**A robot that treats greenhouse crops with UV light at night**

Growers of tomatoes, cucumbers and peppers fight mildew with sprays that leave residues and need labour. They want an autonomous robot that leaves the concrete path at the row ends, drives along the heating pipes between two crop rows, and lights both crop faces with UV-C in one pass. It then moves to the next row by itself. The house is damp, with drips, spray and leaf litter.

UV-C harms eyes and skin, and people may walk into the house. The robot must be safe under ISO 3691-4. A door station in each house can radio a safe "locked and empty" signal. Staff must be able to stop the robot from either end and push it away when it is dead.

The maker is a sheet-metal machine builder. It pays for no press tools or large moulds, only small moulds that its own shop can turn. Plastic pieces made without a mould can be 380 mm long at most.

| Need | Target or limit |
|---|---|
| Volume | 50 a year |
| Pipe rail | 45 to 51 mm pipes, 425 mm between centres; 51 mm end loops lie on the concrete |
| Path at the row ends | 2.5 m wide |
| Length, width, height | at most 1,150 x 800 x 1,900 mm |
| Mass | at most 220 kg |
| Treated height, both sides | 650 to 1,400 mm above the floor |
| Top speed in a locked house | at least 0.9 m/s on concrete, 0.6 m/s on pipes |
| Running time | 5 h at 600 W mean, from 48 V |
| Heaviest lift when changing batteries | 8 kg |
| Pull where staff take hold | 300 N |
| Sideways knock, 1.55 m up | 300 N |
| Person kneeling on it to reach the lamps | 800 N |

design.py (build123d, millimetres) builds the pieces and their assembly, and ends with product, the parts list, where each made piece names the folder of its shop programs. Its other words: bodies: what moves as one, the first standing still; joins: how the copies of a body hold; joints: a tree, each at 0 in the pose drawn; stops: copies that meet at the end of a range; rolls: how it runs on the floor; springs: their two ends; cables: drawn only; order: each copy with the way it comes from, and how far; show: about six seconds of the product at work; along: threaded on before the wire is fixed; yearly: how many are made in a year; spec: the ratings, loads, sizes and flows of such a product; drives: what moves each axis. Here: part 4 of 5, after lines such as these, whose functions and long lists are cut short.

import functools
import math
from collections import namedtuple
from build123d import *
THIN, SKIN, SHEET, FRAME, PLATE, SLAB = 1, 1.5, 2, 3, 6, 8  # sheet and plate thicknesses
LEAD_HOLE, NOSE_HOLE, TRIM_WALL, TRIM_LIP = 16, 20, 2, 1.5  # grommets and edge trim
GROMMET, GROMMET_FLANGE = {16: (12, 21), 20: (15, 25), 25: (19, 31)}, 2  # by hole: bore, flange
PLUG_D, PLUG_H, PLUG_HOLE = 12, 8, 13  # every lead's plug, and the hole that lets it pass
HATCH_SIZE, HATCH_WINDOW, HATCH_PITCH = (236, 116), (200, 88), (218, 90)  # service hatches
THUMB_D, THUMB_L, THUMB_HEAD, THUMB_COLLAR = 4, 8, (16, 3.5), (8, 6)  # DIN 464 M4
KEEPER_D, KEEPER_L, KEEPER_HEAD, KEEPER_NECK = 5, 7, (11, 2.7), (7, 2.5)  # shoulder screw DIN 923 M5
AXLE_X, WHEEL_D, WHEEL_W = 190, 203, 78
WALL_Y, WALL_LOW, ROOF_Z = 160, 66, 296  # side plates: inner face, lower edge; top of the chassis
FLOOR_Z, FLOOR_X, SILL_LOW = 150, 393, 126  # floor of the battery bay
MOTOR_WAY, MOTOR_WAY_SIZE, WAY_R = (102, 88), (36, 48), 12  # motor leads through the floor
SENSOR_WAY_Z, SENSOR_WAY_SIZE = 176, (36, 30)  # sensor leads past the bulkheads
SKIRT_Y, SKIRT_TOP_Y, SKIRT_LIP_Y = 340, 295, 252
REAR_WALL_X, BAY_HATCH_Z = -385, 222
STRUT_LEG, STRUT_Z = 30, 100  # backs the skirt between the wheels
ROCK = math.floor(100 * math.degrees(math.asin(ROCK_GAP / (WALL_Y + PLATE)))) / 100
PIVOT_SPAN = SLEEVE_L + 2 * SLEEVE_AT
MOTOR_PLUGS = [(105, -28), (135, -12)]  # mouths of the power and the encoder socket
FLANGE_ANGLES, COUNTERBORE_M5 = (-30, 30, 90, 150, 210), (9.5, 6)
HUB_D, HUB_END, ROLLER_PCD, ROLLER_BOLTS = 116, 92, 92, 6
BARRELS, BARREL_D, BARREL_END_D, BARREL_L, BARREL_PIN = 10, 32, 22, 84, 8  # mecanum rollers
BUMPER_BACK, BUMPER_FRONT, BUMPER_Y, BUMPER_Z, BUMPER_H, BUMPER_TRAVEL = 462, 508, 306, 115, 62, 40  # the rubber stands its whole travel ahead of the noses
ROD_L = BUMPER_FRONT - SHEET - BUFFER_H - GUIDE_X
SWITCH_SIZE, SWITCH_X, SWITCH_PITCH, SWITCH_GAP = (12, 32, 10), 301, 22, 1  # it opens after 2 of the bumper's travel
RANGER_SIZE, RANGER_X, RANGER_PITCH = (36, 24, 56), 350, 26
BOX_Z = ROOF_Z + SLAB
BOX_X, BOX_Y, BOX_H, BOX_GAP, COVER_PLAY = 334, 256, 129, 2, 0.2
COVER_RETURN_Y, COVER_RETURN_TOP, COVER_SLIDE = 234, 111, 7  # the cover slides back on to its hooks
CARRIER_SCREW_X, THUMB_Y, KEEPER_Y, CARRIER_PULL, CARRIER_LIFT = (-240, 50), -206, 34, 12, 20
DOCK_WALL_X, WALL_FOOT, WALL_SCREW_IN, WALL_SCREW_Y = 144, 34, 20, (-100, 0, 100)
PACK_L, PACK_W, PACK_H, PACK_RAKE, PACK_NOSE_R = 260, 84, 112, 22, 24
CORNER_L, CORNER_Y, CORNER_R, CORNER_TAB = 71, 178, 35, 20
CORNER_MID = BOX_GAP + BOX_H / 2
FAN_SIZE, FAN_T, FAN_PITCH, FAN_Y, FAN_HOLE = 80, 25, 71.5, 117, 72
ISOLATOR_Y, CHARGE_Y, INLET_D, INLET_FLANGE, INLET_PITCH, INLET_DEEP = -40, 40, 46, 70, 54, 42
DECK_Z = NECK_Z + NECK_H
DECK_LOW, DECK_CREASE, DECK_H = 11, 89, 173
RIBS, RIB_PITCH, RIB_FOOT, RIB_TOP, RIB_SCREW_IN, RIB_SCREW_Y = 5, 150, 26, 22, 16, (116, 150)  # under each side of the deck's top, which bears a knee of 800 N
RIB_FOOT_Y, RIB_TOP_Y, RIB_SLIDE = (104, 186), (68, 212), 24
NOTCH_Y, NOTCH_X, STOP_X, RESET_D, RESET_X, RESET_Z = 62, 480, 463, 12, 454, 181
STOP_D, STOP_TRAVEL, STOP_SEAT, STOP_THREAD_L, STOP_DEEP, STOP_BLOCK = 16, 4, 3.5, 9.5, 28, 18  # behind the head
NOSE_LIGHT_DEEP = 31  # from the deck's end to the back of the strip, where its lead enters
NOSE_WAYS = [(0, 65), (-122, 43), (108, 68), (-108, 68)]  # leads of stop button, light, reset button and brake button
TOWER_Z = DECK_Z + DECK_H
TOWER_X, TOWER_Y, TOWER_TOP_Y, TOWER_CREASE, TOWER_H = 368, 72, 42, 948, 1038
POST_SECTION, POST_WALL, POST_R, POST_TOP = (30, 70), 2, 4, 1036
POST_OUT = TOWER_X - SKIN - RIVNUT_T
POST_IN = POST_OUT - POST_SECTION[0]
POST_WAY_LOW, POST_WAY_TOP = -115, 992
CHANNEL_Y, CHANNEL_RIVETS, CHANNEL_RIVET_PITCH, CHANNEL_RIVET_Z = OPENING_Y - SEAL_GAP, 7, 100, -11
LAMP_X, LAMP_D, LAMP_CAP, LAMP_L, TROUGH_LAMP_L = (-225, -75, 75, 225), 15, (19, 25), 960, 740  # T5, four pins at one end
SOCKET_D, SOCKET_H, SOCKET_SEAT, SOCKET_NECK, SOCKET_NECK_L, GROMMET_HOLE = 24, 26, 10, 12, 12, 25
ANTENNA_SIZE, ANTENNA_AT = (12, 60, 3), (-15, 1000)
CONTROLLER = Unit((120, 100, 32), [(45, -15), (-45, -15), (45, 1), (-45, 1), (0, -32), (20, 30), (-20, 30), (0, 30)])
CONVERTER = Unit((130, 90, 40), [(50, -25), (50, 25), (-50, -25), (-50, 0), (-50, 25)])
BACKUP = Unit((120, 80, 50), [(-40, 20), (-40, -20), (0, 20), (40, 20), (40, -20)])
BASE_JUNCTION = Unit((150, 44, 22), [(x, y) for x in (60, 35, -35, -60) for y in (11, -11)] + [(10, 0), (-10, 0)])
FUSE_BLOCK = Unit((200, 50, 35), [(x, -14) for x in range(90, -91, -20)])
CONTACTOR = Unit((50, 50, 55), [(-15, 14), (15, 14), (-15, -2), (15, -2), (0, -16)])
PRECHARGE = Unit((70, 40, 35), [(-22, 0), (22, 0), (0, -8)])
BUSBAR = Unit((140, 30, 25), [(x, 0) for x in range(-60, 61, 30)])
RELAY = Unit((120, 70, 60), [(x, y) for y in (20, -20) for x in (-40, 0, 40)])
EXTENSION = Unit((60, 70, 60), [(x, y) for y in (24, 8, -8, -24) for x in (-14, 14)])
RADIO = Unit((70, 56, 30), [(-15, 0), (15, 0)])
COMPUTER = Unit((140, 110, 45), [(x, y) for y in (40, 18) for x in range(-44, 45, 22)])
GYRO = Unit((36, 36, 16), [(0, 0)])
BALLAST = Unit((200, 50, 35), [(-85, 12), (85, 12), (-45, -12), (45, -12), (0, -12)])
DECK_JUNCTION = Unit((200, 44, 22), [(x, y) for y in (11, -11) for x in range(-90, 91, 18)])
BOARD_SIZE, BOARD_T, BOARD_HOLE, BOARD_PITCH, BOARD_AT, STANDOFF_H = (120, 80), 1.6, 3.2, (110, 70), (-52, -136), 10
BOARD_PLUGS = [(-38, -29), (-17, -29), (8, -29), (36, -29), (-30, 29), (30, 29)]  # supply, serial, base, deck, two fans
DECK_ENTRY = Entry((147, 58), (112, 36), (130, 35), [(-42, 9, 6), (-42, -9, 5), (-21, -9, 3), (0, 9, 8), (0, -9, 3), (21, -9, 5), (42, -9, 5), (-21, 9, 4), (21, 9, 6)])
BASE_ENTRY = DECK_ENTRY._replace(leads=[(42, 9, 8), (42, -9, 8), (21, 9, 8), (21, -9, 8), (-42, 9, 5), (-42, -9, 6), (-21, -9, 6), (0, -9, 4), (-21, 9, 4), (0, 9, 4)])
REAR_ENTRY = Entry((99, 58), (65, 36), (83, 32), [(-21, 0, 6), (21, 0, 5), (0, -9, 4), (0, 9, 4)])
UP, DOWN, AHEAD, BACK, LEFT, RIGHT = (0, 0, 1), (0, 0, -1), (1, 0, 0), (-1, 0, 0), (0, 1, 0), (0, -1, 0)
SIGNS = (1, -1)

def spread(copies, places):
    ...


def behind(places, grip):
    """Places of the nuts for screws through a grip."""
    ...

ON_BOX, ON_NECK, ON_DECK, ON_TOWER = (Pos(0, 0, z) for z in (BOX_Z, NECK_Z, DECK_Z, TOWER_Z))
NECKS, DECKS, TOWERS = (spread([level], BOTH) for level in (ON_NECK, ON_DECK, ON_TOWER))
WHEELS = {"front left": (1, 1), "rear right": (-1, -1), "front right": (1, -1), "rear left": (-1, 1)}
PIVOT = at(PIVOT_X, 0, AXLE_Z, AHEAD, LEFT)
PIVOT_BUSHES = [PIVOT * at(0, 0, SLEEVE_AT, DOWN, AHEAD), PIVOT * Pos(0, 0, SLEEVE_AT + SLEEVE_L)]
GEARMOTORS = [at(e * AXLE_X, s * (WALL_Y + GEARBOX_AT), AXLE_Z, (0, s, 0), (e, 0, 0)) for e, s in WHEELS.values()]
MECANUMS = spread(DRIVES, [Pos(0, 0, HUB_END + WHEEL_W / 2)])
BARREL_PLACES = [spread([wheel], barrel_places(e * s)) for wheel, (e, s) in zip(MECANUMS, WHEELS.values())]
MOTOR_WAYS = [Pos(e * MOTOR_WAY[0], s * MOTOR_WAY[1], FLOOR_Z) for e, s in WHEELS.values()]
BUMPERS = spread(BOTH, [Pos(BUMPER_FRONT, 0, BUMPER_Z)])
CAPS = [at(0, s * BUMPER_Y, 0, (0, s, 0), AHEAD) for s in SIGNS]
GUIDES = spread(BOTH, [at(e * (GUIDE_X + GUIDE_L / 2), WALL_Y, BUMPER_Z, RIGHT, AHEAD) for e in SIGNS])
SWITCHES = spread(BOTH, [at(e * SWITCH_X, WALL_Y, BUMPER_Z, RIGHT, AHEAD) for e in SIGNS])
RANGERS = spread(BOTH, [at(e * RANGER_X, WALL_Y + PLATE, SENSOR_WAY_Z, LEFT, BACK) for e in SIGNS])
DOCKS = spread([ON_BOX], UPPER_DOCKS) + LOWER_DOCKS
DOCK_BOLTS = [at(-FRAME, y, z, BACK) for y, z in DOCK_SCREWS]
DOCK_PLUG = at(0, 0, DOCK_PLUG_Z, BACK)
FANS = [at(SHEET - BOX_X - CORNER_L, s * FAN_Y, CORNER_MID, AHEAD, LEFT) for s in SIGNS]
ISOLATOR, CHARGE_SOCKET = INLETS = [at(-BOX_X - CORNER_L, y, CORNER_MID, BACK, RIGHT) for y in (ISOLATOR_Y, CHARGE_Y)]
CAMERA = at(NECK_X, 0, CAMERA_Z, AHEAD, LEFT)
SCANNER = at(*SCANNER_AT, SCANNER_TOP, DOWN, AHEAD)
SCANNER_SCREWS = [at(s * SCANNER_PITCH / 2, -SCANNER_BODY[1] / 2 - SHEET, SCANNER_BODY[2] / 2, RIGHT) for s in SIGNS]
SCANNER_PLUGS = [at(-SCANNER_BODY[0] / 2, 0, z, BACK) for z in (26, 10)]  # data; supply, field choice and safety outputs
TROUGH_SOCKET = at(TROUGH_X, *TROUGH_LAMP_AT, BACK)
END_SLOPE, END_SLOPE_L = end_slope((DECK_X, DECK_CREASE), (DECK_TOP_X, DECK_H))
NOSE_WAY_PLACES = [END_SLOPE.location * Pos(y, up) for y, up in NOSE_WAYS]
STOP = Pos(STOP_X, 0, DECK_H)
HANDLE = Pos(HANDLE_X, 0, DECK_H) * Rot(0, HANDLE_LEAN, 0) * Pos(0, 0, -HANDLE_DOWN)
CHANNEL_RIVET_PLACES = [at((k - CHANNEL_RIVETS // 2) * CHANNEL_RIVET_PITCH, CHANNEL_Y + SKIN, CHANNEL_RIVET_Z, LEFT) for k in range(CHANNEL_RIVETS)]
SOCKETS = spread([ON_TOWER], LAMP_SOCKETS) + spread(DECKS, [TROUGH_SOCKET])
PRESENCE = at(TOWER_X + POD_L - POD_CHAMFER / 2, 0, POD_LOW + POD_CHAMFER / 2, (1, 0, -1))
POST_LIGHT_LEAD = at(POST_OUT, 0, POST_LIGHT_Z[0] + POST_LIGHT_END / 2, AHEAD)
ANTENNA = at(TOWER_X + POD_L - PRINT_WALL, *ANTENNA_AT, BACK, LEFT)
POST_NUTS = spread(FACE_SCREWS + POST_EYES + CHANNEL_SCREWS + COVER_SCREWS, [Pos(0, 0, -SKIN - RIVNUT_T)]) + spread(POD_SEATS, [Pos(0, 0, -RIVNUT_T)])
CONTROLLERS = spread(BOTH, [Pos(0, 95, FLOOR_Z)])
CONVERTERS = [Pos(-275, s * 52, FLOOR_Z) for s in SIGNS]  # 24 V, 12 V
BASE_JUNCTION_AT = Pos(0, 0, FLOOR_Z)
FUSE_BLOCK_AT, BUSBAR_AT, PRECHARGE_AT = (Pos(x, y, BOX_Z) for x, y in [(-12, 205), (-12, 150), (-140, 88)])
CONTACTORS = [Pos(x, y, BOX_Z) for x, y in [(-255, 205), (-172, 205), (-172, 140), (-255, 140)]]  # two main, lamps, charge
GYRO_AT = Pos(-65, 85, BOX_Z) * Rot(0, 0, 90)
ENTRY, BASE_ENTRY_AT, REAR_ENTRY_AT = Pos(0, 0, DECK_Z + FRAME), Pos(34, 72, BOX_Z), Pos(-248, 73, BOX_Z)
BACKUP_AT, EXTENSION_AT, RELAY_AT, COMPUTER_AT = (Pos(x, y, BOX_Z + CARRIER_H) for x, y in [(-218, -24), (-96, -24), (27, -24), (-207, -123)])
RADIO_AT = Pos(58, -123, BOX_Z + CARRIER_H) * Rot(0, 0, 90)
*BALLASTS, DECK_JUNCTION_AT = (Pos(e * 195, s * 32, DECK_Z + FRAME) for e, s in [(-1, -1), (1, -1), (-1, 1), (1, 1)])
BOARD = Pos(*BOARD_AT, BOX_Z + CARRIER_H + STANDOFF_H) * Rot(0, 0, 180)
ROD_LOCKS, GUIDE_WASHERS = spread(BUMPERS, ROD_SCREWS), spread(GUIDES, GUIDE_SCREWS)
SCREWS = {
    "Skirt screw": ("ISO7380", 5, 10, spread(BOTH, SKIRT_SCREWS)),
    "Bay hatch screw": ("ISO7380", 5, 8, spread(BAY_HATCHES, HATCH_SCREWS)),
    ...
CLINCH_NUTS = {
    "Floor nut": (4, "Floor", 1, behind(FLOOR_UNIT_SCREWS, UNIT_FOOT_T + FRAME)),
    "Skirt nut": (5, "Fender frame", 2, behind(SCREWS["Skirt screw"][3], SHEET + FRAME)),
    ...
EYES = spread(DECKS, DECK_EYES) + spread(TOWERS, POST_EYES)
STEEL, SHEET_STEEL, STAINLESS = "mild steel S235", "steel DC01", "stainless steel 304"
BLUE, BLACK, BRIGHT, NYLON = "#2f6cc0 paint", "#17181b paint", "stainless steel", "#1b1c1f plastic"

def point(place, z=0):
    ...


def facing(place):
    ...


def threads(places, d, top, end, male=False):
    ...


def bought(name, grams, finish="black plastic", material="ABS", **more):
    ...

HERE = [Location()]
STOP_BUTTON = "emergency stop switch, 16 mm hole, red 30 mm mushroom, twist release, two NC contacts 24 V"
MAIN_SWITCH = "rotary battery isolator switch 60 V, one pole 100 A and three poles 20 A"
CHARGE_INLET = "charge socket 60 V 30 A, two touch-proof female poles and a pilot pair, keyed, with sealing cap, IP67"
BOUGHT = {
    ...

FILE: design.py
    "Fuse block": bought("two-pole fuse block 58 V: 6 x 20 A packs, 60 A main, 10 A control, 25 A charge", 450),
    "Contactor": bought("sealed DC contactor 48 V 100 A with mirror contact, coil 24 V 3 W with suppressor", 330),
    "Precharge relay": bought("precharge relay 60 V with 22 ohm 50 W resistor and mirror contact, coil 24 V", 130),
    "Backup supply": bought("DC backup supply 24 V 6 A with 2.5 Ah LiFePO4 battery, protection circuit (BMS) and thermistor, buffer timer, switched battery output", 800, "grey plastic"),
    "Busbar": bought("two-pole fused busbar 58 V 100 A, 3 ways", 190, "red plastic"),
    "Safety relay": bought("configurable two-channel safety relay 24 V, 24 inputs, 8 outputs, speed monitor for four axes, manual reset", 480, "yellow plastic"),
    "Relay extension": bought("expansion module for the safety relay 24 V, 16 inputs, 12 outputs", 260, "yellow plastic"),
    "Safety radio": bought("two-channel safety radio receiver 24 V 2 W, 2.4 GHz, two pairs of safe outputs, PL d", 180, "yellow plastic"),
    "Thumb screw": bought("knurled thumb screw M4 x 8, with collar, head 16 x 9.5, with locking patch", 8.4, BRIGHT, "stainless steel 303", threads=threads(HERE, THUMB_D, 0, -THUMB_L, True)),
    "Shoulder screw": bought("slotted shoulder screw DIN 923 M5, shoulder 7 x 2.5", 3.7, BRIGHT, "stainless steel 303", threads=threads(HERE, KEEPER_D, 0, -KEEPER_L, True)),
    "Computer": bought("fanless computer 12 V 25 W with Wi-Fi and CAN", 1100, "dark grey paint", "aluminium 6061-T6"),
    "Inertial unit": bought("inertial measuring unit 5 V, USB", 30, "orange plastic"),
    "Standoff": bought("hexagon standoff M3 x 10, male and female", 2, "brass", "brass C360", threads=threads(HERE, 3, 0, -6, True) + threads(HERE, 3, STANDOFF_H, 3)),
    "Isolator": bought(MAIN_SWITCH, 170), "Isolator knob": bought(MAIN_SWITCH, 20, "red plastic"),
    "Charge socket": bought(CHARGE_INLET, 110), "Charge cap": bought(CHARGE_INLET, 10, "black rubber", "rubber EPDM"),
    "Filter frame": bought("filter frame 80 x 80 with finger guard", 12),
    "Filter mat": bought("air filter mat G3, 79 x 79 x 6", 1.5, "dark grey plastic", "foam"),
    "Filter cover": bought("snap-on louvred cover for an 80 x 80 filter frame, IP54", 18),
    "Vent screen": bought("self-adhesive water-repellent vent mesh 166 x 38, 60 % open", 3, material="PA6"),
    "Box gasket": bought("self-adhesive closed-cell EPDM foam gasket tape 8 x 3, 1560 long", 6, "black rubber", "foam"),
    **{name: bought("split cable entry frame {} x {} for a {} x {} cut-out, with gasket and {} split inserts, IP66".format(*entry.size, *entry.way, len(entry.leads)), grams, material="PA6")
       for name, entry, grams in [("Cable entry", DECK_ENTRY, 120), ("Base entry", BASE_ENTRY, 120), ("Rear entry", REAR_ENTRY, 80)]},
    "Antenna": bought("self-adhesive antenna 2.4 and 5 GHz, 60 x 12, 2.5 m coaxial lead", 5),
    "Channel seal": bought("EPDM sealing strip 17 x 3.5 with stiff fixing web, 662 long", 28, "black rubber", "rubber EPDM"),
    "Channel rivet": bought("stainless blind rivet ISO 15983 3.2 x 6, dome, A2, grip 0.5 to 3", 0.6, BRIGHT, "stainless steel 304"),
    "Fan": bought("axial fan 80 x 80 x 25, 24 V 2.4 W, solid corners", 75),
    "Battery dock": bought("battery dock 48 V 20 A with blade contacts, thumb latch and brass inserts", 350, material="PA6-GF30", threads=threads(DOCK_BOLTS, 4, -FRAME, -FRAME - 7)),
    "Battery": bought("lithium-ion battery pack 48 V 13.5 Ah for parallel use, with protection circuit (BMS) and thermistor", 4200, "#121212 plastic"),
    "Depth camera": bought("stereo depth camera 5 V 3 W, USB, IP65", 85, "dark grey paint", "aluminium 6061-T6"),
    "Laser scanner": bought("safety laser scanner type 3, PL d, 80 x 80 x 95, 24 V 6 W, 270 degrees, fields to 5 m, 32 field sets, two OSSD pairs, Ethernet, IP65", 600,
                            threads=threads(SCANNER_SCREWS, 4, -SHEET, -SHEET - 8)),
    "Ballast": bought("twin electronic UV lamp ballast 48 V DC, 2 x 40 to 55 W, enable input, fused, potted, IP67", 480, "aluminium", "aluminium 6061-T6"),
    "Tube insert": bought("weld-in threaded tube insert M6 for 20 x 1.5 tube", 27, BRIGHT, STAINLESS, threads=threads(HERE, 6, 0, 18)),
    "Nose light": bought("flexible opal LED light strip 24 V 4 W, 17 x 3.5, 410 long", 28, "#efe6ff plastic", "PVC"),
    "Post light": bought("self-adhesive twin LED strip 24 V 8 W, 822 long", 50, "#35c4d8 plastic", "PVC"),
    "Stop button body": bought(STOP_BUTTON, 5, material="PA6", threads=threads(HERE, STOP_D, 0, -STOP_THREAD_L, True)),
    "Stop button contacts": bought(STOP_BUTTON, 5, "grey plastic", "PA6"),
    "Stop button head": bought(STOP_BUTTON, 6, "red plastic", "PA6"),
    "Reset button": bought("snap-in push button 12 mm, 24 V, 3 mm panel", 4, "light grey plastic", "PA6"),
    "Brake button": bought("snap-in push button 12 mm, 24 V 3 A, momentary, 3 mm panel", 4, material="PA6"),
    "Panel nut": bought("round panel nut M16 x 1", 1.5, material="PA6", threads=threads(HERE, STOP_D, 0, 4)),
    "Presence sensor": bought("passive infrared presence sensor 24 V, 180 degree dome, two NC contacts, M16", 10, threads=threads(HERE, STOP_D, 0, -12, True)),
    "Lamp socket": bought("four-pin ceramic lamp socket G10q with silicone seal, M12 neck, IP65", 24, "#e6e0d0 plastic", "ceramic", threads=threads(HERE, SOCKET_NECK, 0, -SOCKET_NECK_L, True)),
    "Grommet": bought("silicone grommet for a 25 mm hole, 25 x 19, 2 mm panel", 3, "#d8d8d4 rubber", "silicone", flexible=True),
    **{name: bought(f"rubber grommet for a {hole} mm hole, {hole} x {GROMMET[hole][0]}, {panel} mm panel", hole / 10, "black rubber", "rubber", flexible=True)
       for name, hole, panel in [("Nose grommet", NOSE_HOLE, SHEET), ("Post grommet", LEAD_HOLE, POST_WALL)]},
    "Floor trim": bought("rubber edge trim for 3 mm sheet, 148 long", 3, "black rubber", "rubber EPDM"),
    "Upright lamp": bought("UV-C quartz tube lamp T5 960 long, 55 W, 254 nm, four pins", 115, "clear", "glass"),
    "Trough lamp": bought("UV-C quartz tube lamp T5 740 long, 40 W, 254 nm, four pins", 95, "clear", "glass"),
    "Guard mesh": bought("welded stainless wire mesh panel 2 x 4 inch, wire 2.5, 692 x 940", 700, BRIGHT, STAINLESS),
    "Eye bolt": bought("eye bolt M4 x 12", 4, BRIGHT, STAINLESS, threads=threads(HERE, 4, 0, -12, True)),
    **{name: {"bought": f"{standard} {'' if standard == 'TAPPING' else 'M'}{d}x{length}", "finish": BRIGHT} for name, (standard, d, length, _) in SCREWS.items()},
    **{name: {"bought": f"CLINCH M{d}"} for name, (d, *_) in CLINCH_NUTS.items()},
}


def some(name, count, share=0):
    """Names of count copies: the first lot, or a later one."""
    return [f"{name}-{share * count + k + 1}" for k in range(count)]


def each(k, *names):
    return [f"{name}-{k + 1}" for name in names]


def put(copies, way, travel, then=None):
    """One step; with then, the copies came by that move before the last one."""
    copies = [copies] if isinstance(copies, str) else copies
    return {"put": copies, "path": [[v * travel for v in way], list(then)]} if then else {"put": copies, "from": list(way), "travel": travel}


def fit(name, places, travel, first=0, count=None, then=None):
    """Steps that bring copies in along their own axes, those that face alike together."""
    lots = {}
    for k, place in list(enumerate(places))[first:first + (count or len(places))]:
        lots.setdefault(tuple(facing(place)), []).append(f"{name}-{k + 1}")
    return [put(copies, way, travel, then) for way, copies in lots.items()]


def drive_in(name, share=0, shares=1):
    _, _, length, places = SCREWS[name]
    count = len(places) // shares
    return fit(name, places, length + 2, share * count, count)


def drive_in_box(name, count=None):
    return fit(name, SCREWS[name][3], WALL_FOOT + 20, 0, count, FROM_BELOW)


def press_in(name, share=0):
    _, _, sheets, places = CLINCH_NUTS[name]
    count = len(places) // sheets
    return fit(name, places, 4, share * count, count)


def group(name, first, *steps):
    return {"group": name, "steps": [{"put": [first]}, *steps]}


def mecanum(k):
    hand = ("Left", "Right")[k // 2]
    return f"{hand}-hand mecanum core-{k % 2 + 1}", some(f"{hand}-hand mecanum roller", BARRELS, k % 2)


SIDES, ENDS, FROM_BELOW = (LEFT, RIGHT), (AHEAD, BACK), (0, 0, -BOX_H - 10)
bodies, joints, joins, order = {"chassis": ["Floor-1"]}, [], [], []

# Chassis: MIG stitch welds, then powder coat
order += [{"put": ["Floor-1"]}, *press_in("Floor nut"), put(some("Bulkhead", 2) + ["Rear wall-1"], UP, 20), put(["Rear hanger-1", "Front hanger-1"], DOWN, 20)]
for k, side in enumerate(SIDES):
    order += [put(each(k, "Side plate"), side, 20), put(each(k, "Skirt strut"), side, 20),
              group(f"fender {k + 1}", f"Fender frame-{k + 1}", *press_in("Skirt nut", k), *press_in("Base nut", k)), put(f"@fender {k + 1}", UP, 220)]
    joins += [[f"Side plate-{k + 1}", other, "weld"] for other in ["Floor-1", "Rear wall-1", "Front hanger-1", *each(k, "Fender frame", "Skirt strut"), *some("Bulkhead", 2)]]
joins += [["Rear hanger-1", "Floor-1", "weld"], ["Front hanger-1", "Floor-1", "weld"]]
order += fit("Floor trim", MOTOR_WAYS, 12)
joins += [[trim, "Floor-1", "snap"] for trim in some("Floor trim", len(MOTOR_WAYS))]

# Rear axle: MIG welded in a jig; its sleeve, and both hangers in line, are reamed after welding
order += [group("axle", "Axle beam-1", put("Pivot sleeve-1", AHEAD, 60), put("Axle cheek-1", LEFT, 10), put("Axle cheek-2", RIGHT, 10), *fit("Pivot bush", PIVOT_BUSHES, 25)),
          put("@axle", DOWN, 120), put("Pivot pin-1", AHEAD, 135), put("Pivot washer-1", BACK, 10), put("Pivot lock washer-1", BACK, 5), *drive_in("Pivot screw")]
joins += [[piece, "Axle beam-1", "weld"] for piece in ["Pivot sleeve-1", *some("Axle cheek", 2)]] + [[bush, "Pivot sleeve-1", "press"] for bush in some("Pivot bush", 2)]
bodies["rear axle"] = ["Axle beam-1", "Pivot sleeve-1", *some("Axle cheek", 2), *some("Pivot bush", 2)]
joints += [{"name": "rear axle", "type": "hinge", "on": "chassis", "moves": "rear axle", "at": point(PIVOT, PIVOT_SPAN / 2), "axis": list(AHEAD),
            "range": [-ROCK, ROCK], "holds_by": "load"}]

# Bumpers
order += fit("Bumper guide", GUIDES, 20) + fit("Guide washer", GUIDE_WASHERS, 5) + drive_in("Guide screw")
order += fit("Bumper switch", SWITCHES, 20) + drive_in("Switch screw")
order += fit("Range finder", RANGERS, 20) + drive_in("Finder screw")
for k, (name, end, back) in enumerate(zip(("front bumper", "rear bumper"), ENDS, ENDS[::-1])):
    bar, caps = f"Bumper bar-{k + 1}", some("Bumper cap", 2, k)
    buffers = [c for piece in ("Buffer stud", "Buffer rubber", "Buffer bush") for c in some(piece, 2, k)]
    order += [group(name, bar, put(buffers, back, 50), put(some("Rod washer", 2, k), end, 5), *drive_in("Rod screw", k, 2), put(some("Bumper rod", 2, k), back, 45),
                    put(each(k, "Rubber edge"), end, 10), *drive_in("Edge screw", k, 2), put(some("Edge nut", 3, k), back, 45),
                    *fit("Bumper cap", spread(BUMPERS, CAPS), 30, 2 * k, 2), *drive_in("Cap screw", k, 2), put(some("Bumper spring", 2, k), back, ROD_L)),
              put("@" + name, end, 130), put(some("Stop collar", 2, k), back, 25), put(some("Collar lock washer", 2, k), back, 5), *drive_in("Collar screw", k, 2)]
    bodies[name] = [bar, f"Rubber edge-{k + 1}", *caps, *buffers, *some("Edge screw", 3, k), *some("Edge nut", 3, k),
                    *[c for piece in ("Bumper rod", "Stop collar", "Rod washer", "Rod screw", "Collar lock washer", "Collar screw", "Cap screw") for c in some(piece, 2, k)]]
    joints += [{"name": name, "type": "slide", "on": "chassis", "moves": name, "at": point(BUMPERS[k]), "axis": list(back), "range": [0, BUMPER_TRAVEL]}]
order += [{"put": each(k, "Hatch"), "path": [[0, s * 10, 0], [0, 0, STRUT_Z + HATCH_SIZE[1] / 2 + 1 - BAY_HATCH_Z], [0, s * SKIRT_Y, 0]]} for k, s in enumerate(SIGNS)]
order += [put("Hatch-3", BACK, 10, (0, 0, BAY_HATCH_Z)), *drive_in("Bay hatch screw")]

# Drives and wheels. Both hubs of a coupling are clamped through the key holes in the housing; the coupling is one piece here
for k, (name, (e, s)) in enumerate(WHEELS.items()):
    out, into, crown, carrier = (0, s, 0), (0, -s, 0), (-s, 0, 0), "chassis" if e > 0 else "rear axle"
    shaft, housing, coupling, hub, roller, tyre, washer = each(k, "Wheel shaft", "Axle housing", "Jaw coupling", "Wheel hub", "Rail roller", "Roller tyre", "Wheel washer")
    rings = [each(2 * k + n, "Bearing inner ring", "Bearing outer ring") for n in (0, 1)]
    core, barrels = mecanum(k)
    order += [group(name + " drive", shaft, put(rings[0], into, 45), put(rings[1], out, 105), put(each(k, "Wheel key", "Coupling key"), crown, 10),
                    put(housing, into, 125), put(each(k, "Circlip"), out, 95), put(coupling, into, 65),
                    put(each(k, "Gearmotor", "Gearmotor shaft"), into, 35), *drive_in("Gearbox screw", k, 4)),
              put(f"@{name} drive", DOWN, 120), *drive_in("Flange screw", k, 4),
              group(name + " roller", roller, put(tyre, into, 75), put(hub, out, 25), put(some("Roller washer", ROLLER_BOLTS, k), into, 65), *drive_in("Roller screw", k, 4)),
              put(f"@{name} roller", out, 150),
              put([core, *barrels], out, 90), put(washer, out, 20), put(each(k, "Wheel lock washer"), out, 15), *drive_in("Wheel screw", k, 4)]
    bodies[name + " wheel"] = [shaft, coupling, hub, roller, tyre, washer, core, rings[0][0], rings[1][0], *some("Roller screw", ROLLER_BOLTS, k),
                               *some("Roller washer", ROLLER_BOLTS, k), *each(k, "Wheel key", "Coupling key", "Gearmotor shaft", "Wheel lock washer", "Wheel screw")]
    if e < 0:
        bodies[carrier] += [housing, rings[0][1], rings[1][1], *each(k, "Circlip", "Gearmotor"), *some("Gearbox screw", 4, k), *some("Flange screw", len(FLANGE_ANGLES), k)]
    joins += [[inner, shaft, "press"] for inner, _ in rings] + [[coupling, end, "clamp"] for end in (shaft, f"Gearmotor shaft-{k + 1}")] + [[tyre, roller, "overmould"]]
    joints += [{"name": name + " wheel", "type": "hinge", "on": carrier, "moves": name + " wheel", "at": point(MECANUMS[k]), "axis": list(LEFT)}]
    for n, (barrel, place) in enumerate(zip(barrels, BARREL_PLACES[k]), 1):
        bodies[f"{name} roller {n}"] = [barrel]
        joints += [{"name": f"{name} roller {n}", "type": "hinge", "on": name + " wheel", "moves": f"{name} roller {n}", "at": point(place), "axis": facing(place)}]

# Bays, base plate and its power gear
order += [put(["Battery dock-5", "Battery dock-6"], AHEAD, 320), *drive_in("Dock screw", 2, 3),
          put(some("Motor controller", 2) + each(0, "Control converter", "Computer converter", "Base junction"), UP, 150),
          *drive_in("Floor unit screw"), put("Base plate-1", UP, 20), *drive_in("Base screw"),
          put(each(0, "Fuse block", "Busbar", "Precharge relay", "Inertial unit", "Base entry", "Rear entry", "Box gasket") + some("Contactor", 4), UP, 20),
          *drive_in("Plate unit screw"), *drive_in("Base entry screw"), put(some("Shoulder screw", 2), UP, 10)]
joins += [["Box gasket-1", "Base plate-1", "glue"]]

# Middle box: its walls slide in from the rear and are stitch welded; their seams and the rear panel's are sealed
order += [group("box end", "Box end-1", *press_in("Inlet nut"), put(["Isolator-1", "Isolator knob-1"], BACK, 50), put(["Charge socket-1", "Charge cap-1"], BACK, 50), *drive_in("Inlet screw"),
                put(some("Fan", 2), AHEAD, 50), put(some("Filter frame", 2), BACK, 30), *drive_in("Fan screw"), put(some("Fan nut", 8), AHEAD, 50)),
          group("middle box", "Middle box-1", *press_in("Side cover nut"), put("Dock wall-1", BACK, BOX_X + DOCK_WALL_X + 10),
                *fit("Box nut", CLINCH_NUTS["Box nut"][3], BOX_H + 10), *press_in("Hatch nut"), put("End wall-1", BACK, WALL_FOOT + 10),
                put(some("Battery dock", 4), AHEAD, 20, FROM_BELOW), *drive_in_box("Dock screw", 8),
                put(some("Box corner", 2), BACK, 20), *drive_in_box("Corner screw"),
                put("@box end", BACK, 90), *drive_in("Box end screw")),
          put("@middle box", UP, 140), *drive_in("Wall screw")]
joins += [["End wall-1", "Middle box-1", "weld"], ["Dock wall-1", "Middle box-1", "weld"]]
bodies["isolator"] = ["Isolator knob-1"]
joints += [{"name": "isolator", "type": "hinge", "on": "chassis", "moves": "isolator", "at": point(ON_BOX * ISOLATOR), "axis": list(BACK), "range": [0, 90],
            "holds_by": ["Isolator knob-1", "Isolator-1"]}]

# Neck and tray; the neck is bedded on sealant, which also fills its bend reliefs and the rear end's two spare holes
for k in range(2):
    order += [group(f"neck end {k + 1}", f"Neck end-{k + 1}", *press_in("Sensor nut", k),
                    *([*press_in("Hood nut"), put("Battery hood-1", DOWN, 30), *drive_in("Hood screw")] if k == 0 else [])), put(f"@neck end {k + 1}", UP, 30)]
for k, inward in enumerate(SIDES[::-1]):
    order += [group(f"neck side {k + 1}", f"Neck side-{k + 1}", *press_in("Neck nut", k), put(each(k, "Vent screen"), inward, 40)), put(f"@neck side {k + 1}", UP, 60)]
    joins += [[*each(k, "Vent screen", "Neck side"), "glue"]]
order += [*drive_in("Neck screw"),
          group("tray", "Deck tray-1", *press_in("Tray nut"), *press_in("Tray unit nut"), *press_in("Entry nut"), *press_in("Rib nut"),
                put(some("Ballast", 3) + ["Deck junction-1", "Cable entry-1"], UP, 90), *drive_in("Tray unit screw"), *drive_in("Entry screw")),
          put("@tray", UP, 20), *drive_in("Tray screw")]

# Troughs: the ends are TIG tacked to the reflector. The deck's ribs go down beside it and slide out round it
for k, (end, back) in enumerate(zip(ENDS, ENDS[::-1])):
    reflector, socket_end, grommet_end = each(k, "Reflector", "Trough socket end", "Trough grommet end")
    order += [group(f"trough {k + 1}", reflector, put(socket_end, end, 10), put(grommet_end, back, 10), put(each(4 + k, "Lamp socket"), back, 20),
                    put(each(4 + k, "Socket nut"), end, 15), put(each(4 + k, "Grommet"), back, 10), put(some("Reflector bracket", 2, k), DOWN, 10),
                    *drive_in("Reflector screw", k, 2), *fit("Reflector nut", behind(SCREWS["Reflector screw"][3], 0), 9, 2 * k, 2)),
              put(f"@trough {k + 1}", UP, 90), *drive_in("Trough screw", k, 2),
              put(some("Deck rib", RIBS, k), SIDES[1 - k], RIB_SLIDE, (0, 0, DECK_H)), *drive_in("Rib screw", k, 2)]
    joins += [[socket_end, reflector, "weld"], [grommet_end, reflector, "weld"], [f"Grommet-{5 + k}", grommet_end, "snap"],
              [f"Trough lamp-{k + 1}", f"Lamp socket-{5 + k}", "press"]]  # a lamp is plugged into spring contacts and pulls out by hand

# Lamp frame: posts, feet and beam are MIG welded in a jig; the seam round each post stops at the foot's drain notch
order += [group("lamp frame", "Top beam-1", put("Post-1", AHEAD, 10), put("Post-2", BACK, 10), put(some("Post foot", 2), DOWN, 10),
                *fit("Post nut", spread(TOWERS, POST_NUTS), 12), put("Post grommet-1", BACK, 10), put("Post grommet-3", AHEAD, 10),
                put(some("Grommet", 4), UP, 50)),
          put("@lamp frame", UP, 180), *drive_in("Foot bolt"), *[put(some("Foot nut", 4, k), DOWN, 16, (e * 130, 0, 0)) for k, e in enumerate(SIGNS)]]
joins += [[f"Post-{k}", other, "weld"] for k in (1, 2) for other in ("Top beam-1", f"Post foot-{k}")]
joins += [[nut, f"Post-{k + 1}", "crimp"] for k in range(2) for nut in some("Post nut", len(POST_NUTS), k)]  # their necks fold behind the wall; drawn before setting
joins += [[f"Post grommet-{k + 1}", f"Post-{k // 2 + 1}", "snap"] for k in range(4)]
joins += [pair for k in range(4) for pair in ([*each(k, "Grommet"), "Top beam-1", "snap"], [*each(k, "Upright lamp", "Lamp socket"), "press"])]

# Deck cover: the handle brackets are spot welded under it; it is lowered over the bare frame
cover = [put(some("Handle bracket", 4), DOWN, 20), *drive_in("Bracket screw"), put(some("Bracket nut", 4), DOWN, 10), *press_in("Eye nut")]
for k in range(2):
    along = facing(DECKS[k] * HANDLE)
    order += [group(f"handle {k + 1}", f"Handle-{k + 1}", put(some("Tube insert", 2, k), [-v for v in along], 20))]
    cover += [put(f"@handle {k + 1}", along, 30), *drive_in("Handle screw", k, 2)]
    joins += [[insert, f"Handle-{k + 1}", "weld"] for insert in some("Tube insert", 2, k)]
order += [group("cover", "Deck cover-1", *cover), put("@cover", UP, 1220), *drive_in("Deck screw")]
joins += [[bracket, "Deck cover-1", "weld"] for bracket in some("Handle bracket", 4)]

# Trough lamps, cameras and scanners, all from the ends; then the deck's ends with their noses
order += [put(each(k, "Trough lamp"), back, TROUGH_LAMP_L + 100) for k, back in enumerate(ENDS[::-1])]
for k, (end, e) in enumerate(zip(ENDS, SIGNS)):
    panel, nose, light, reset, release = each(k, "Deck end", "Nose", "Nose light", "Reset button", "Brake button")
    normal, name, grommets = facing(DECKS[k] * END_SLOPE.location), ("front stop button", "rear stop button")[k], some("Nose grommet", len(NOSE_WAYS), k)
    order += [put(each(k, "Depth camera"), end, 130), *drive_in("Camera screw", k, 2),
              group(f"scanner {k + 1}", f"Laser scanner-{k + 1}", put(each(k, "Scanner holder"), SIDES[k], 10), *drive_in("Scanner screw", k, 2)),
              put(f"@scanner {k + 1}", end, 130), *drive_in("Holder screw", k, 2),
              group(f"nose {k + 1}", nose, put(reset, SIDES[1 - k], 20), put(release, SIDES[k], 20), put(each(k, "Panel nut"), DOWN, 5, (-e * 40, 0, 0)),
                    put(each(k, "Stop button body", "Stop button head"), UP, 45), put(each(k, "Stop button contacts"), DOWN, 2, (-e * 40, 0, 0))),
              group(f"deck end {k + 1}", panel, *press_in("Ear nut", k), put(grommets, normal, 10.3), put(f"@nose {k + 1}", normal, 20),
                    put(each(k, "Left nose corner", "Right nose corner"), normal, 20),
                    *drive_in("Nose screw", k, 2), put(light, end, 50)),
              put(f"@deck end {k + 1}", end, 50), *drive_in("Deck end screw", k, 2), *drive_in("Ear screw", k, 2)]
    joins += [[light, nose, "glue"], [reset, nose, "snap"], [release, nose, "snap"], *[[grommet, panel, "snap"] for grommet in grommets]]
    bodies[name] = each(k, "Stop button head")
    joints += [{"name": name, "type": "slide", "on": "chassis", "moves": name, "at": point(DECKS[k] * STOP), "axis": list(DOWN), "range": [0, STOP_TRAVEL]}]

# Post lights and pods; their leads are plugged in through the cover's opening, which the lamp channel then closes
for k, (end, back) in enumerate(zip(ENDS, ENDS[::-1])):
    order += [put(each(k, "Post light", "Post cover") + each(2 * k + 1, "Post grommet"), end, 10), *drive_in("Cover screw", k, 2), *drive_in("Light screw", k, 2),
              group(f"pod {k + 1}", f"Sensor pod-{k + 1}", put(each(k, "Antenna"), back, 60), put(each(2 + k, "Panel nut"), back, 60),
                    put(each(k, "Presence sensor"), facing(TOWERS[k] * PRESENCE), 20)),
              put(f"@pod {k + 1}", end, 50), *drive_in("Pod screw", k, 2)]
    joins += [[*each(k, "Post light", "Post"), "glue"], [*each(k, "Antenna", "Sensor pod"), "glue"]]
order += [group("channel", "Lamp channel-1", put("Channel seal-1", LEFT, 10), put("Channel seal-2", RIGHT, 10), *fit("Channel rivet", spread(TOWERS, CHANNEL_RIVET_PLACES), 10),
                put(some("Lamp socket", 4), UP, 30), put(some("Socket nut", 4), DOWN, 15)),
          put("@channel", UP, 45, (0, 140, 0)), *drive_in("Channel screw")]
joins += [[rivet, piece, "stake"] for k in range(2) for rivet in some("Channel rivet", CHANNEL_RIVETS, k) for piece in ("Lamp channel-1", f"Channel seal-{k + 1}")]

# Lamps and guards: the mesh is resistance welded behind its face frame, and the fascia spot welded on its lap
order += [put(some("Upright lamp", 4), UP, LAMP_L + 90)]
for k, (side, inward) in enumerate(zip(SIDES, SIDES[::-1])):
    order += [group(f"guard {k + 1}", f"Face frame-{k + 1}", put(each(k, "Fascia"), side, 40), put(each(k, "Guard mesh"), inward, 60)), put(f"@guard {k + 1}", side, 70)]
    joins += [[*each(k, piece, "Face frame"), "weld"] for piece in ("Guard mesh", "Fascia")]
order += drive_in("Face screw") + fit("Eye bolt", EYES, 10)
order += [put("Top lid-1", UP, 20), *drive_in("Lid screw")]

# The controls go in last, as they come out for service: over the window's sill, down, and back under the shoulder screws.
# All leads are plugged in through that window and the hatches. The hooks are TIG welded to the side cover
order += [group("controls", "Control tray-1", *press_in("Control nut"), *press_in("Standoff nut"),
                put(each(0, "Backup supply", "Relay extension", "Safety relay", "Computer", "Safety radio") + some("Standoff", 4), UP, 20),
                *drive_in("Control screw"), put("Control board-1", UP, 20), *drive_in("Board screw")),
          {"put": ["@controls"], "path": [[0, -CARRIER_PULL, 0], [0, 0, CARRIER_LIFT], [0, -SKIRT_Y, 0]]},
          put(some("Thumb screw", 2), UP, CARRIER_LIFT + THUMB_L, (0, -70, 0)),
          group("side cover", "Side cover-1", put(some("Cover hook", 2), LEFT, 40)), put("@side cover", AHEAD, COVER_SLIDE, (0, -50, 0)), *drive_in("Side cover screw"),
          put(some("Box hatch", 2), LEFT, 10), *drive_in("Box hatch screw"), put(some("Filter mat", 2), BACK, 30), put(some("Filter cover", 2), BACK, 30)]
joins += [pair for k in range(2) for pair in ([f"Cover hook-{k + 1}", "Side cover-1", "weld"], [*each(k, "Filter cover", "Filter frame"), "snap"])]

# Skirts, with their ends TIG welded in, and the batteries
for k, (side, inward) in enumerate(zip(SIDES, SIDES[::-1])):
    skirt, *ends = each(k, "Skirt", "Fender end", "Mirrored fender end")
    order += [group(f"skirt {k + 1}", skirt, put(ends, inward, 20)), put(f"@skirt {k + 1}", side, 190), *drive_in("Skirt screw", k, 2)]
    joins += [[piece, skirt, "weld"] for piece in ends]
order += [put(some("Battery", len(DOCKS)), AHEAD, PACK_L + 50)]
joins += [[*each(k, "Battery", "Battery dock"), "snap"] for k in range(len(DOCKS))]
joins += [[nut, f"{sheet}-{k + 1}", "press"] for name, (_, sheet, sheets, places) in CLINCH_NUTS.items() for k in range(sheets) for nut in some(name, len(places) // sheets, k)]

# Supply rails and leads; each lead ends in a keyed plug, and has all its cores unless it is named a single core
#   48 V: six packs of 13.5 Ah > docks > 2 x 2.5 mm2 (d 8) > fuse block, 20 A a pack.
#   Charging, 20 A: socket > contactor 4 > fuse block (25 A fuse, 2 x 2.5 mm2, d 8). The charger closes it through the pilot pair, so the socket is dead without a plug; its mirror contact locks the drives.
#   48 V, 60 A: fuse block > isolator > contactor 1 > contactor 2 > busbar, and back from busbar to fuse block, in single cores of 10 mm2 (d 8).
#     At a reset contactor 1 closes, the precharge relay bridges contactor 2 for 1 s (2.5 A into 5 mF), then contactor 2 closes. A mirror contact that stays open bars the reset.
#     Busbar > two motor controllers (2 x 12 A peak each, 25 A fuse, 2 x 2.5 mm2, d 8), and > contactor 3 > three ballasts in a chain (2.5 A each, 10 A fuse, d 6).
#   48 V, 10 A: fuse block > two small poles of the isolator > both converters (d 6).
#   24 V, 6 A: control converter > control board, and > backup supply > the isolator's fourth pole > safety relay > extension, radio, scanners, the controllers' logic and,
#     through a safety contact, their brake outputs (4 x 0.3 A); 3 A in all. With the isolator off nothing draws on the backup; if the packs fail, it carries the stop ramp and turns off after 10 s.
#   Brake release, 24 V, 1.2 A: while a brake button is held, the backup's battery output feeds both controllers' release inputs by leads of their own (d 4), ahead of isolator and relay.
#     Its 60 Wh hold the brakes open for two hours, whatever the state of packs, isolator and stop circuit, and the robot can be pushed by its handle.
#   12 V, 8 A: computer converter > computer, which gives 5 V to both cameras and the inertial unit; Ethernet to scanners and safety relay.
#     The front pod's antenna is the computer's, the rear pod's the safety radio's.
#   Motors: each has a power lead with its brake pair (d 7) and an encoder lead (d 5) to the controller of its side; CAN joins controllers and computer.
#   Safety relay, 24 of 24 inputs, two channels from each device: stop buttons 4, scanners 8, presence sensors 4 (deck junction), bumper switches 8 (base junction).
#     The encoders' echo goes to its speed monitor. 5 of 8 outputs: torque off 2, ramp, current limit, brakes.
#   Its extension, 11 of 16 inputs: mirror contacts 5, reset buttons 2, radio 4. 10 of 12 outputs: contactors 1 to 3, precharge, and three opposed pairs that choose both scanners' field set.
#   Stop: at a stop button, a bumper or anything in the scanners' stop field the controllers ramp down at once, at 0.22 g; after 0.5 s contactors 1 and 2 open and the brakes close.
#     Each field set has a stop field on the first OSSD pair and the lamp field on the second. The relay picks the set from the four wheels' speeds alone:
#     straight travel, 780 wide and 450 beyond the leading bumper up to 0.3 m/s (it stops in 57), 750 above that (it stops in 390); any sideways travel or turn, 450 all round skirts and bumpers.
#   Speed: the scanners look at 465 above the floor and miss a lying person, so they release no speed; nor does the camera. The radio does, by two signals that drop 0.3 s after the link.
#     "House locked" comes from the greenhouse's door station, only while every door is locked and, after a walk-through, its key has been turned and drawn (a confined zone of ISO 3691-4).
#     Without it the relay holds 0.3 m/s, at which the bumper, 84 to 146 above the floor, stops the robot in 32 of its 40. The skirts feel nothing, so sideways travel and turning then
#     need "enable" from the button that an operator holds on the handset, at 0.1 m/s and 8 N m a wheel (315 N in all). With it: 1.06 m/s straight, 0.3 sideways and at the corners in a turn.
#     After a reset it may back off a pressed bumper at 0.1 m/s.
#   Lamp interlock: contactor 3 closes only with "house locked", after the light strips have flashed for 10 s; that guards the next rows and all beyond the sensors' reach.
#     Both presence sensors (closed while nobody is there), the lamp field (5 m ahead and astern, the same on rail and floor) and every stop open it as well;
#     if its mirror contact does not follow, contactors 1 and 2 open. Each ballast feeds two sockets by PTFE leads (d 5).
#   Control board, with no safety task: four range finders (base junction); four light strips and the ballasts' enable (deck junction); two fans; serial line to the computer.
#   Both fans blow in through the mats on the rear panel and hold the box about 25 Pa above the room; 25 m3/h carry its 55 W out through the neck's vents, 7 K warmer.
#     Only filtered air passes the vents' screens, which keep spray out while the fans stand. Gasket and cable entries shut the box off from the floor and the bays.
#   Water runs off the lamp channel's ends, out of the posts by their feet, and out of the tray's drains; all units on the tray are sealed, and so is the way down into the box.
cables = []


def lead(d, *corners, finish="black rubber", start="chassis"):
    """A cable along straight runs, with a bend of three and a half diameters at each corner. It starts on a body, and the rest lies on the chassis."""
    line = [Vector(*corner) for corner in corners]
    ways = [(b - a).normalized() for a, b in zip(line, line[1:])]
    course = [(line[0], ways[0])]
    for corner, before, after in zip(line[1:], ways, ways[1:]):
        reach = 3.5 * d * math.tan(math.radians(before.get_angle(after)) / 2)
        course += [(corner - before * reach, before), (corner + after * reach, after)]
    course += [(line[-1], ways[-1])]
    course = [now for now, last in zip(course, [None] + course) if not last or (now[0] - last[0]).dot(now[1]) > 1]
    cables.append({"d": d, "finish": finish, "through": [["chassis" if k else start, [round(v, 1) for v in p], [round(v, 3) for v in way]] for k, (p, way) in enumerate(course)]})


def plug(place, unit, k, z):
    """The run up from a unit's socket to a height; turned round, the run down to it."""
    x, y, top = (place * Pos(*unit.sockets[k], unit.size[2] + PLUG_H)).position
    return [(x, y, top), (x, y, z)]


def socket(place, unit, k, z):
    return plug(place, unit, k, z)[::-1]


def board_socket(k, z):
    x, y, top = (BOARD * Pos(*BOARD_PLUGS[k], BOARD_T + 7)).position
    return [(x, y, z), (x, y, top)]


def drop(x, y, z0, z1):
    return [(x, y, z0), (x, y, z1)]


def link(d, one, other, z, *between, finish="grey rubber"):
    """A lead between the sockets of two units, each given as place, unit and socket; it crosses at a height, by way of some spots."""
    lead(d, *plug(*one, z), *[(x, y, z) for x, y in between], *socket(*other, z), finish=finish)


def entry(place, frame, k, z0, z1):
    """The run through one insert of a cable entry."""
    x, y, _ = (place * Pos(*frame.leads[k][:2])).position
    return drop(x, y, z0, z1)


def through(one, way, other, z0, z1, finish="grey rubber"):
    """A lead between two units by way of a cable entry, given as place, frame and insert; it crosses at a height on each side."""
    _, frame, k = way
    lead(frame.leads[k][2], *plug(*one, z0), *entry(*way, z0, z1), *socket(*other, z1), finish=finish)


RED, ORANGE, GREY, WHITE, DARK = "red rubber", "orange rubber", "grey rubber", "white rubber", "black rubber"
INLET_X, INLET_Z = INLET_DEEP - BOX_X - CORNER_L, BOX_Z + CORNER_MID
LOW_RUN, BAY_RUN, MID_RUN, HIGH_RUN, NECK_RUN, DECK_RUN = 228, 250, 385, 410, 455, 560  # heights at which leads cross
REAR_RUN, FRONT_RUN = -312, 106  # along the cross walls, clear of the control tray
FUSES, BARS, SAFETY, PC, HUB = (FUSE_BLOCK_AT, FUSE_BLOCK), (BUSBAR_AT, BUSBAR), (RELAY_AT, RELAY), (COMPUTER_AT, COMPUTER), (DECK_JUNCTION_AT, DECK_JUNCTION)
MORE, LINK, RESERVE, LOW_HUB = (EXTENSION_AT, EXTENSION), (RADIO_AT, RADIO), (BACKUP_AT, BACKUP), (BASE_JUNCTION_AT, BASE_JUNCTION)
TO_DECK, TO_BAY, TO_REAR_BAY = (ENTRY, DECK_ENTRY), (BASE_ENTRY_AT, BASE_ENTRY), (REAR_ENTRY_AT, REAR_ENTRY)
MAIN_1, MAIN_2, LAMPS, CHARGE = ((place, CONTACTOR) for place in CONTACTORS)

# Power
for k, dock in enumerate(DOCKS):
    x, y, z = point(dock * DOCK_PLUG, PLUG_H)
    if k < 3:
        high = z + 10 * (1 - k)
        lead(8, (x, y, z), (FRONT_RUN, y, z), (FRONT_RUN, 112 + 10 * k, high), *socket(*FUSES, 3 - k, high), finish=RED)
    elif z > BOX_Z:
        lead(8, (x, y, z), *socket(*FUSES, 0, z), finish=RED)
    else:
        turn_x, _, _ = entry(*TO_BAY, 5 - k, z, z)[0]
        lead(8, (x, y, z), *([(turn_x, y, z)] if y < 0 else []), *entry(*TO_BAY, 5 - k, z, MID_RUN - 5), *socket(*FUSES, 9 - k, MID_RUN - 5), finish=RED)
link(8, (*FUSES, 6), (*BARS, 3), MID_RUN + 8, finish=DARK)
lead(6, *plug(*FUSES, 7, HIGH_RUN), (-80, 40, HIGH_RUN), (REAR_RUN, 40, HIGH_RUN), (REAR_RUN, ISOLATOR_Y + 8, INLET_Z + 17), (INLET_X, ISOLATOR_Y + 8, INLET_Z + 17), finish=RED)
lead(8, *plug(*FUSES, 8, HIGH_RUN - 10), (-105, 50, HIGH_RUN - 10), (REAR_RUN, 50, HIGH_RUN - 10), (REAR_RUN, ISOLATOR_Y - 6, INLET_Z + 12), (INLET_X, ISOLATOR_Y - 6, INLET_Z + 12), finish=RED)
link(8, (*FUSES, 9), (*CHARGE, 1), HIGH_RUN + 10, finish=RED)
lead(8, *plug(*CHARGE, 0, HIGH_RUN - 12), (-300, CHARGE_Y, INLET_Z + 8), (INLET_X, CHARGE_Y, INLET_Z + 8), finish=RED)
lead(4, *plug(*CHARGE, 2, MID_RUN), (-305, CHARGE_Y + 12, INLET_Z - 6), (INLET_X, CHARGE_Y + 12, INLET_Z - 6), finish=GREY)
lead(8, (INLET_X, ISOLATOR_Y + 12, INLET_Z), (REAR_RUN - 10, ISOLATOR_Y + 12, INLET_Z), (REAR_RUN - 10, 70, HIGH_RUN), (REAR_RUN - 10, 160, HIGH_RUN), *socket(*MAIN_1, 0, HIGH_RUN), finish=RED)
link(8, (*MAIN_1, 1), (*MAIN_2, 0), HIGH_RUN - 10, finish=RED)
link(8, (*MAIN_2, 1), (*BARS, 0), HIGH_RUN, finish=RED)
for k in range(2):
    link(4, (*MAIN_2, 2 + k), (PRECHARGE_AT, PRECHARGE, k), MID_RUN + 6, ((-203, -141)[k], 170), finish=RED)
for k, controller in enumerate(CONTROLLERS):
    through((*BARS, 4 - 2 * k), (*TO_BAY, 2 + k), (controller, CONTROLLER, 4), MID_RUN - 16, BAY_RUN + 15, RED)
    through((*RESERVE, 3 + k), (*TO_BAY, 8 + k), (controller, CONTROLLER, 7), HIGH_RUN + 12 + 4 * k, BAY_RUN - 12, DARK)
link(6, (*BARS, 1), (*LAMPS, 1), HIGH_RUN + 10, (-80, 125), finish=RED)
through((*LAMPS, 0), (*TO_DECK, 0), (BALLASTS[2], BALLAST, 3), NECK_RUN, DECK_RUN, RED)
link(6, (BALLASTS[2], BALLAST, 2), (BALLASTS[0], BALLAST, 2), DECK_RUN, finish=RED)
link(6, (BALLASTS[0], BALLAST, 3), (BALLASTS[1], BALLAST, 2), DECK_RUN, finish=RED)
lead(6, (INLET_X, ISOLATOR_Y, INLET_Z - 12), (REAR_RUN, ISOLATOR_Y, INLET_Z - 12), (REAR_RUN, 35, INLET_Z - 12), *entry(*TO_REAR_BAY, 0, INLET_Z - 12, BAY_RUN),
     *socket(CONVERTERS[1], CONVERTER, 0, BAY_RUN), finish=RED)
link(5, (CONVERTERS[1], CONVERTER, 1), (CONVERTERS[0], CONVERTER, 0), LOW_RUN, finish=RED)
through((CONVERTERS[1], CONVERTER, 4), (*TO_REAR_BAY, 1), (*PC, 0), BAY_RUN - 10, HIGH_RUN + 8, DARK)
through((CONVERTERS[0], CONVERTER, 2), (*TO_REAR_BAY, 2), (*RESERVE, 0), BAY_RUN + 10, MID_RUN + 5, DARK)
lead(4, *plug(CONVERTERS[0], CONVERTER, 3, BAY_RUN + 20), *entry(*TO_REAR_BAY, 3, BAY_RUN + 20, NECK_RUN - 16), *board_socket(0, NECK_RUN - 16))
lead(5, *plug(*RESERVE, 1, MID_RUN + 10), (-295, ISOLATOR_Y - 16, MID_RUN + 10), (-325, ISOLATOR_Y - 16, INLET_Z + 3), (INLET_X, ISOLATOR_Y - 16, INLET_Z + 3))
lead(5, (INLET_X, ISOLATOR_Y - 14, INLET_Z - 7), (REAR_RUN, ISOLATOR_Y - 14, INLET_Z - 7), (-285, -64, HIGH_RUN - 4), (-70, -64, HIGH_RUN - 4), *socket(*SAFETY, 3, HIGH_RUN - 4))
through((*RESERVE, 2), (*TO_DECK, 7), (*HUB, 8), NECK_RUN + 10, DECK_RUN + 6, DARK)

# Control
for k, (place, unit, n) in enumerate([(*MAIN_1, 4), (*MAIN_2, 4), (*CHARGE, 4), (PRECHARGE_AT, PRECHARGE, 2), (*LAMPS, 4)]):
    link(4, (*MORE, k), (place, unit, n), HIGH_RUN + (6, 16, 6, -8, 16)[k])
through((*MORE, 5), (*TO_DECK, 8), (*HUB, 1), NECK_RUN + 8, DECK_RUN + 8)
link(4, (*MORE, 7), (*SAFETY, 0), HIGH_RUN - 10)
link(4, (*MORE, 6), (*LINK, 1), HIGH_RUN + 2)
through((*SAFETY, 1), (*TO_BAY, 4), (CONTROLLERS[0], CONTROLLER, 6), HIGH_RUN + 4, BAY_RUN)
through((*SAFETY, 2), (*TO_BAY, 5), (*LOW_HUB, 9), HIGH_RUN - 3, BAY_RUN)
through((*SAFETY, 5), (*TO_DECK, 3), (*HUB, 0), NECK_RUN - 10, DECK_RUN)
link(4, (*SAFETY, 4), (*PC, 4), HIGH_RUN + 8)
link(5, (CONTROLLERS[0], CONTROLLER, 5), (CONTROLLERS[1], CONTROLLER, 6), BAY_RUN + 25)
through((*PC, 3), (*TO_BAY, 7), (CONTROLLERS[1], CONTROLLER, 5), NECK_RUN - 22, BAY_RUN)
lead(4, *plug(*PC, 9, MID_RUN), *board_socket(1, MID_RUN), finish=GREY)
link(4, (*PC, 2), (GYRO_AT, GYRO, 0), NECK_RUN - 16)
lead(6, *board_socket(2, NECK_RUN - 28)[::-1], *entry(*TO_BAY, 6, NECK_RUN - 28, BAY_RUN - 10), *socket(*LOW_HUB, 8, BAY_RUN - 10), finish=GREY)
lead(5, *board_socket(3, NECK_RUN)[::-1], *entry(*TO_DECK, 6, NECK_RUN, DECK_RUN - 10), *socket(*HUB, 11, DECK_RUN - 10), finish=GREY)
for k, ballast in enumerate(BALLASTS):
    link(4, (*HUB, (12, 15, 2)[k]), (ballast, BALLAST, 4), DECK_RUN + 12)
for k, s in enumerate(SIGNS):
    x, y, z = point(ON_BOX * FANS[k] * Pos(0, 0, FAN_T))
    high = HIGH_RUN + 12 + 2 * s
    lead(3, (x, y, z), (REAR_RUN + 10, y, z), (REAR_RUN + 10, y - 40, high), (REAR_RUN + 10, -200 - 2 * s, high), *board_socket(4 + k, high))

for k, (e, s) in enumerate(WHEELS.values()):
    controller, near = CONTROLLERS[s < 0], e * s < 0
    for n, (d, finish) in enumerate([(7, ORANGE), (5, "green rubber")]):
        x, y, z = point(GEARMOTORS[k] * Pos(MOTOR_PLUGS[n][0], 0, MOTOR_PLUGS[n][1]))
        lead(d, (x, y, z), (x - e * 16, y, z), (e * (AXLE_X + 38), y, FLOOR_Z - 10), *drop(e * MOTOR_WAY[0], y, FLOOR_Z - 10, LOW_RUN - 10),
             *socket(controller, CONTROLLER, 2 * n + near, LOW_RUN - 10), finish=finish, start="chassis" if e > 0 else "rear axle")
    port, y = 3 * (1 - e) + (s < 0), s * (WALL_Y - SWITCH_SIZE[2] / 2)
    lead(3, *drop(e * SWITCH_X, y, BUMPER_Z + SWITCH_SIZE[1] / 2, SENSOR_WAY_Z - 7), *drop(e * 108, y, SENSOR_WAY_Z - 7, LOW_RUN),
         *socket(BASE_JUNCTION_AT, BASE_JUNCTION, port + 2 * e, LOW_RUN), finish=GREY)
    lead(3, (e * RANGER_X, s * WALL_Y, SENSOR_WAY_Z), (e * RANGER_X, s * (WALL_Y - 12), SENSOR_WAY_Z), *drop(e * 112, s * (WALL_Y - 12), SENSOR_WAY_Z, LOW_RUN + 6),
         *socket(BASE_JUNCTION_AT, BASE_JUNCTION, port, LOW_RUN + 6), finish=GREY)

for k, e in enumerate(SIGNS):
    def turned(*corners):
        return [(e * x, e * y, z) for x, y, z in corners]

    x, y, z = point(ON_NECK * CAMERA, -PLUG_H)
    lead(4, *turned((x, y, z), (x - 40, y, z)), *socket(*PC, (1, 5)[k], z), finish=GREY)
    # Through the deck's ends; the leads of the rear end cross the deck to the junction
    stop, reset, release, strip, presence, post_light, scanner = [(10, 9, 18, 17, 21, 20, 19), (4, 3, 5, 6, 13, 14, 7)][k]
    (x, y, z), data = (point(ON_NECK * SCANNER * place, PLUG_H) for place in SCANNER_PLUGS[::-1])
    lead(5, *turned((x, y, z), (x - 18, y, z), (x - 18, -80, z), (x - 60, -72, DECK_RUN - 10)), *socket(*HUB, scanner, DECK_RUN - 10), finish=GREY)
    lead(5, *turned(data, (x - 18, *data[1:]), (x - 18, -90, data[2]), (x - 115, -90, DECK_RUN - 15), (60, -90, DECK_RUN - 15)), *entry(*TO_DECK, (5, 1)[k], DECK_RUN - 15, NECK_RUN + 6),
         *socket(*PC, (8, 7)[k], NECK_RUN + 6), finish=GREY)
    stop_z, light, button_z = DECK_Z + DECK_H - STOP_DEEP + 8.5, ON_DECK * NOSE_WAY_PLACES[1], point(ON_DECK * NOSE_WAY_PLACES[2])[2]
    lead(4, *turned((STOP_X - STOP_BLOCK / 2, 0, stop_z), (420, 0, stop_z), (390, e * 60, stop_z - 45)), *socket(*HUB, stop, stop_z - 45), finish="yellow rubber")
    lead(3, *turned(point(light, NOSE_LIGHT_DEEP), point(light, -25), (400, e * 75, DECK_RUN + 25)), *socket(*HUB, strip, DECK_RUN + 25))
    for s, port in zip(SIGNS, (reset, release)):
        way, z = s * NOSE_WAYS[2][0], DECK_RUN + 31 + 2 * s
        lead(3, *turned((RESET_X, s * (NOTCH_Y + 12), DECK_Z + RESET_Z), (RESET_X, s * (NOTCH_Y + 26), DECK_Z + RESET_Z), (RESET_X + 8, way, button_z), (425, way, button_z), (395, e * 90, z)),
             *socket(*HUB, port, z), finish=GREY)
    # Down the inside of the posts
    middle, low, top = (POST_IN + POST_OUT) / 2, TOWER_Z + POST_WAY_LOW, TOWER_Z + POST_WAY_TOP
    lead(3, *turned(point(ON_TOWER * PRESENCE, -12), point(ON_TOWER * PRESENCE, -20), (TOWER_X + 22, 16, TOWER_Z + 962), (TOWER_X + 22, 16, top - 12),
                    (TOWER_X + 12, 2, top), (middle, 2, top), (middle, 2, low + 2), (POST_IN - 15, 2, low + 2), (POST_IN - 35, e * 14, DECK_RUN + 52)),
         *socket(*HUB, presence, DECK_RUN + 52), finish=GREY)
    lead(3, *turned(point(ON_TOWER * POST_LIGHT_LEAD, -POST_WALL), *drop(middle + 2, 0, point(ON_TOWER * POST_LIGHT_LEAD)[2], low - 2), (POST_IN - 25, 0, low - 2),
                    (POST_IN - 45, e * 10, DECK_RUN + 46)), *socket(*HUB, post_light, DECK_RUN + 46))
    x, y, z = point(ON_TOWER * ANTENNA, ANTENNA_SIZE[2])
    lead(3, *turned((x, y, top), (x - 12, y, top), (TOWER_X + 12, -2, top), (middle, -2, top), (middle, -2, low + 2), (POST_IN - 60, -2, low + 2)),
         *entry(*TO_DECK, (2, 4)[k], low + 2, NECK_RUN - 4), *socket(*[(*PC, 6), (*LINK, 0)][k], NECK_RUN - 4))
    # Trough lamp
    x, y, z = point(ON_DECK * TROUGH_SOCKET, -SOCKET_NECK_L)
    lead(5, *turned((x, y, z), (x + 30, y, z), (x + 30, 125, z), (x - 60, 85, z)), *socket(BALLASTS[2], BALLAST, 1 - k, z), finish=WHITE)
for k, place in enumerate(SOCKETS[:4]):
    x, y, z = point(place, -SOCKET_NECK_L)
    lead(5, *drop(x, y, z, DECK_RUN + 20), *socket(BALLASTS[k // 2], BALLAST, k % 2, DECK_RUN + 20), finish=WHITE)
for foot, top in zip(EYES[:4], EYES[4:]):  # stays of wire rope; their crimped loops are left off
    lead(1.5, point(foot, 14), point(top * Pos(0, 0, 11)), finish=BRIGHT)
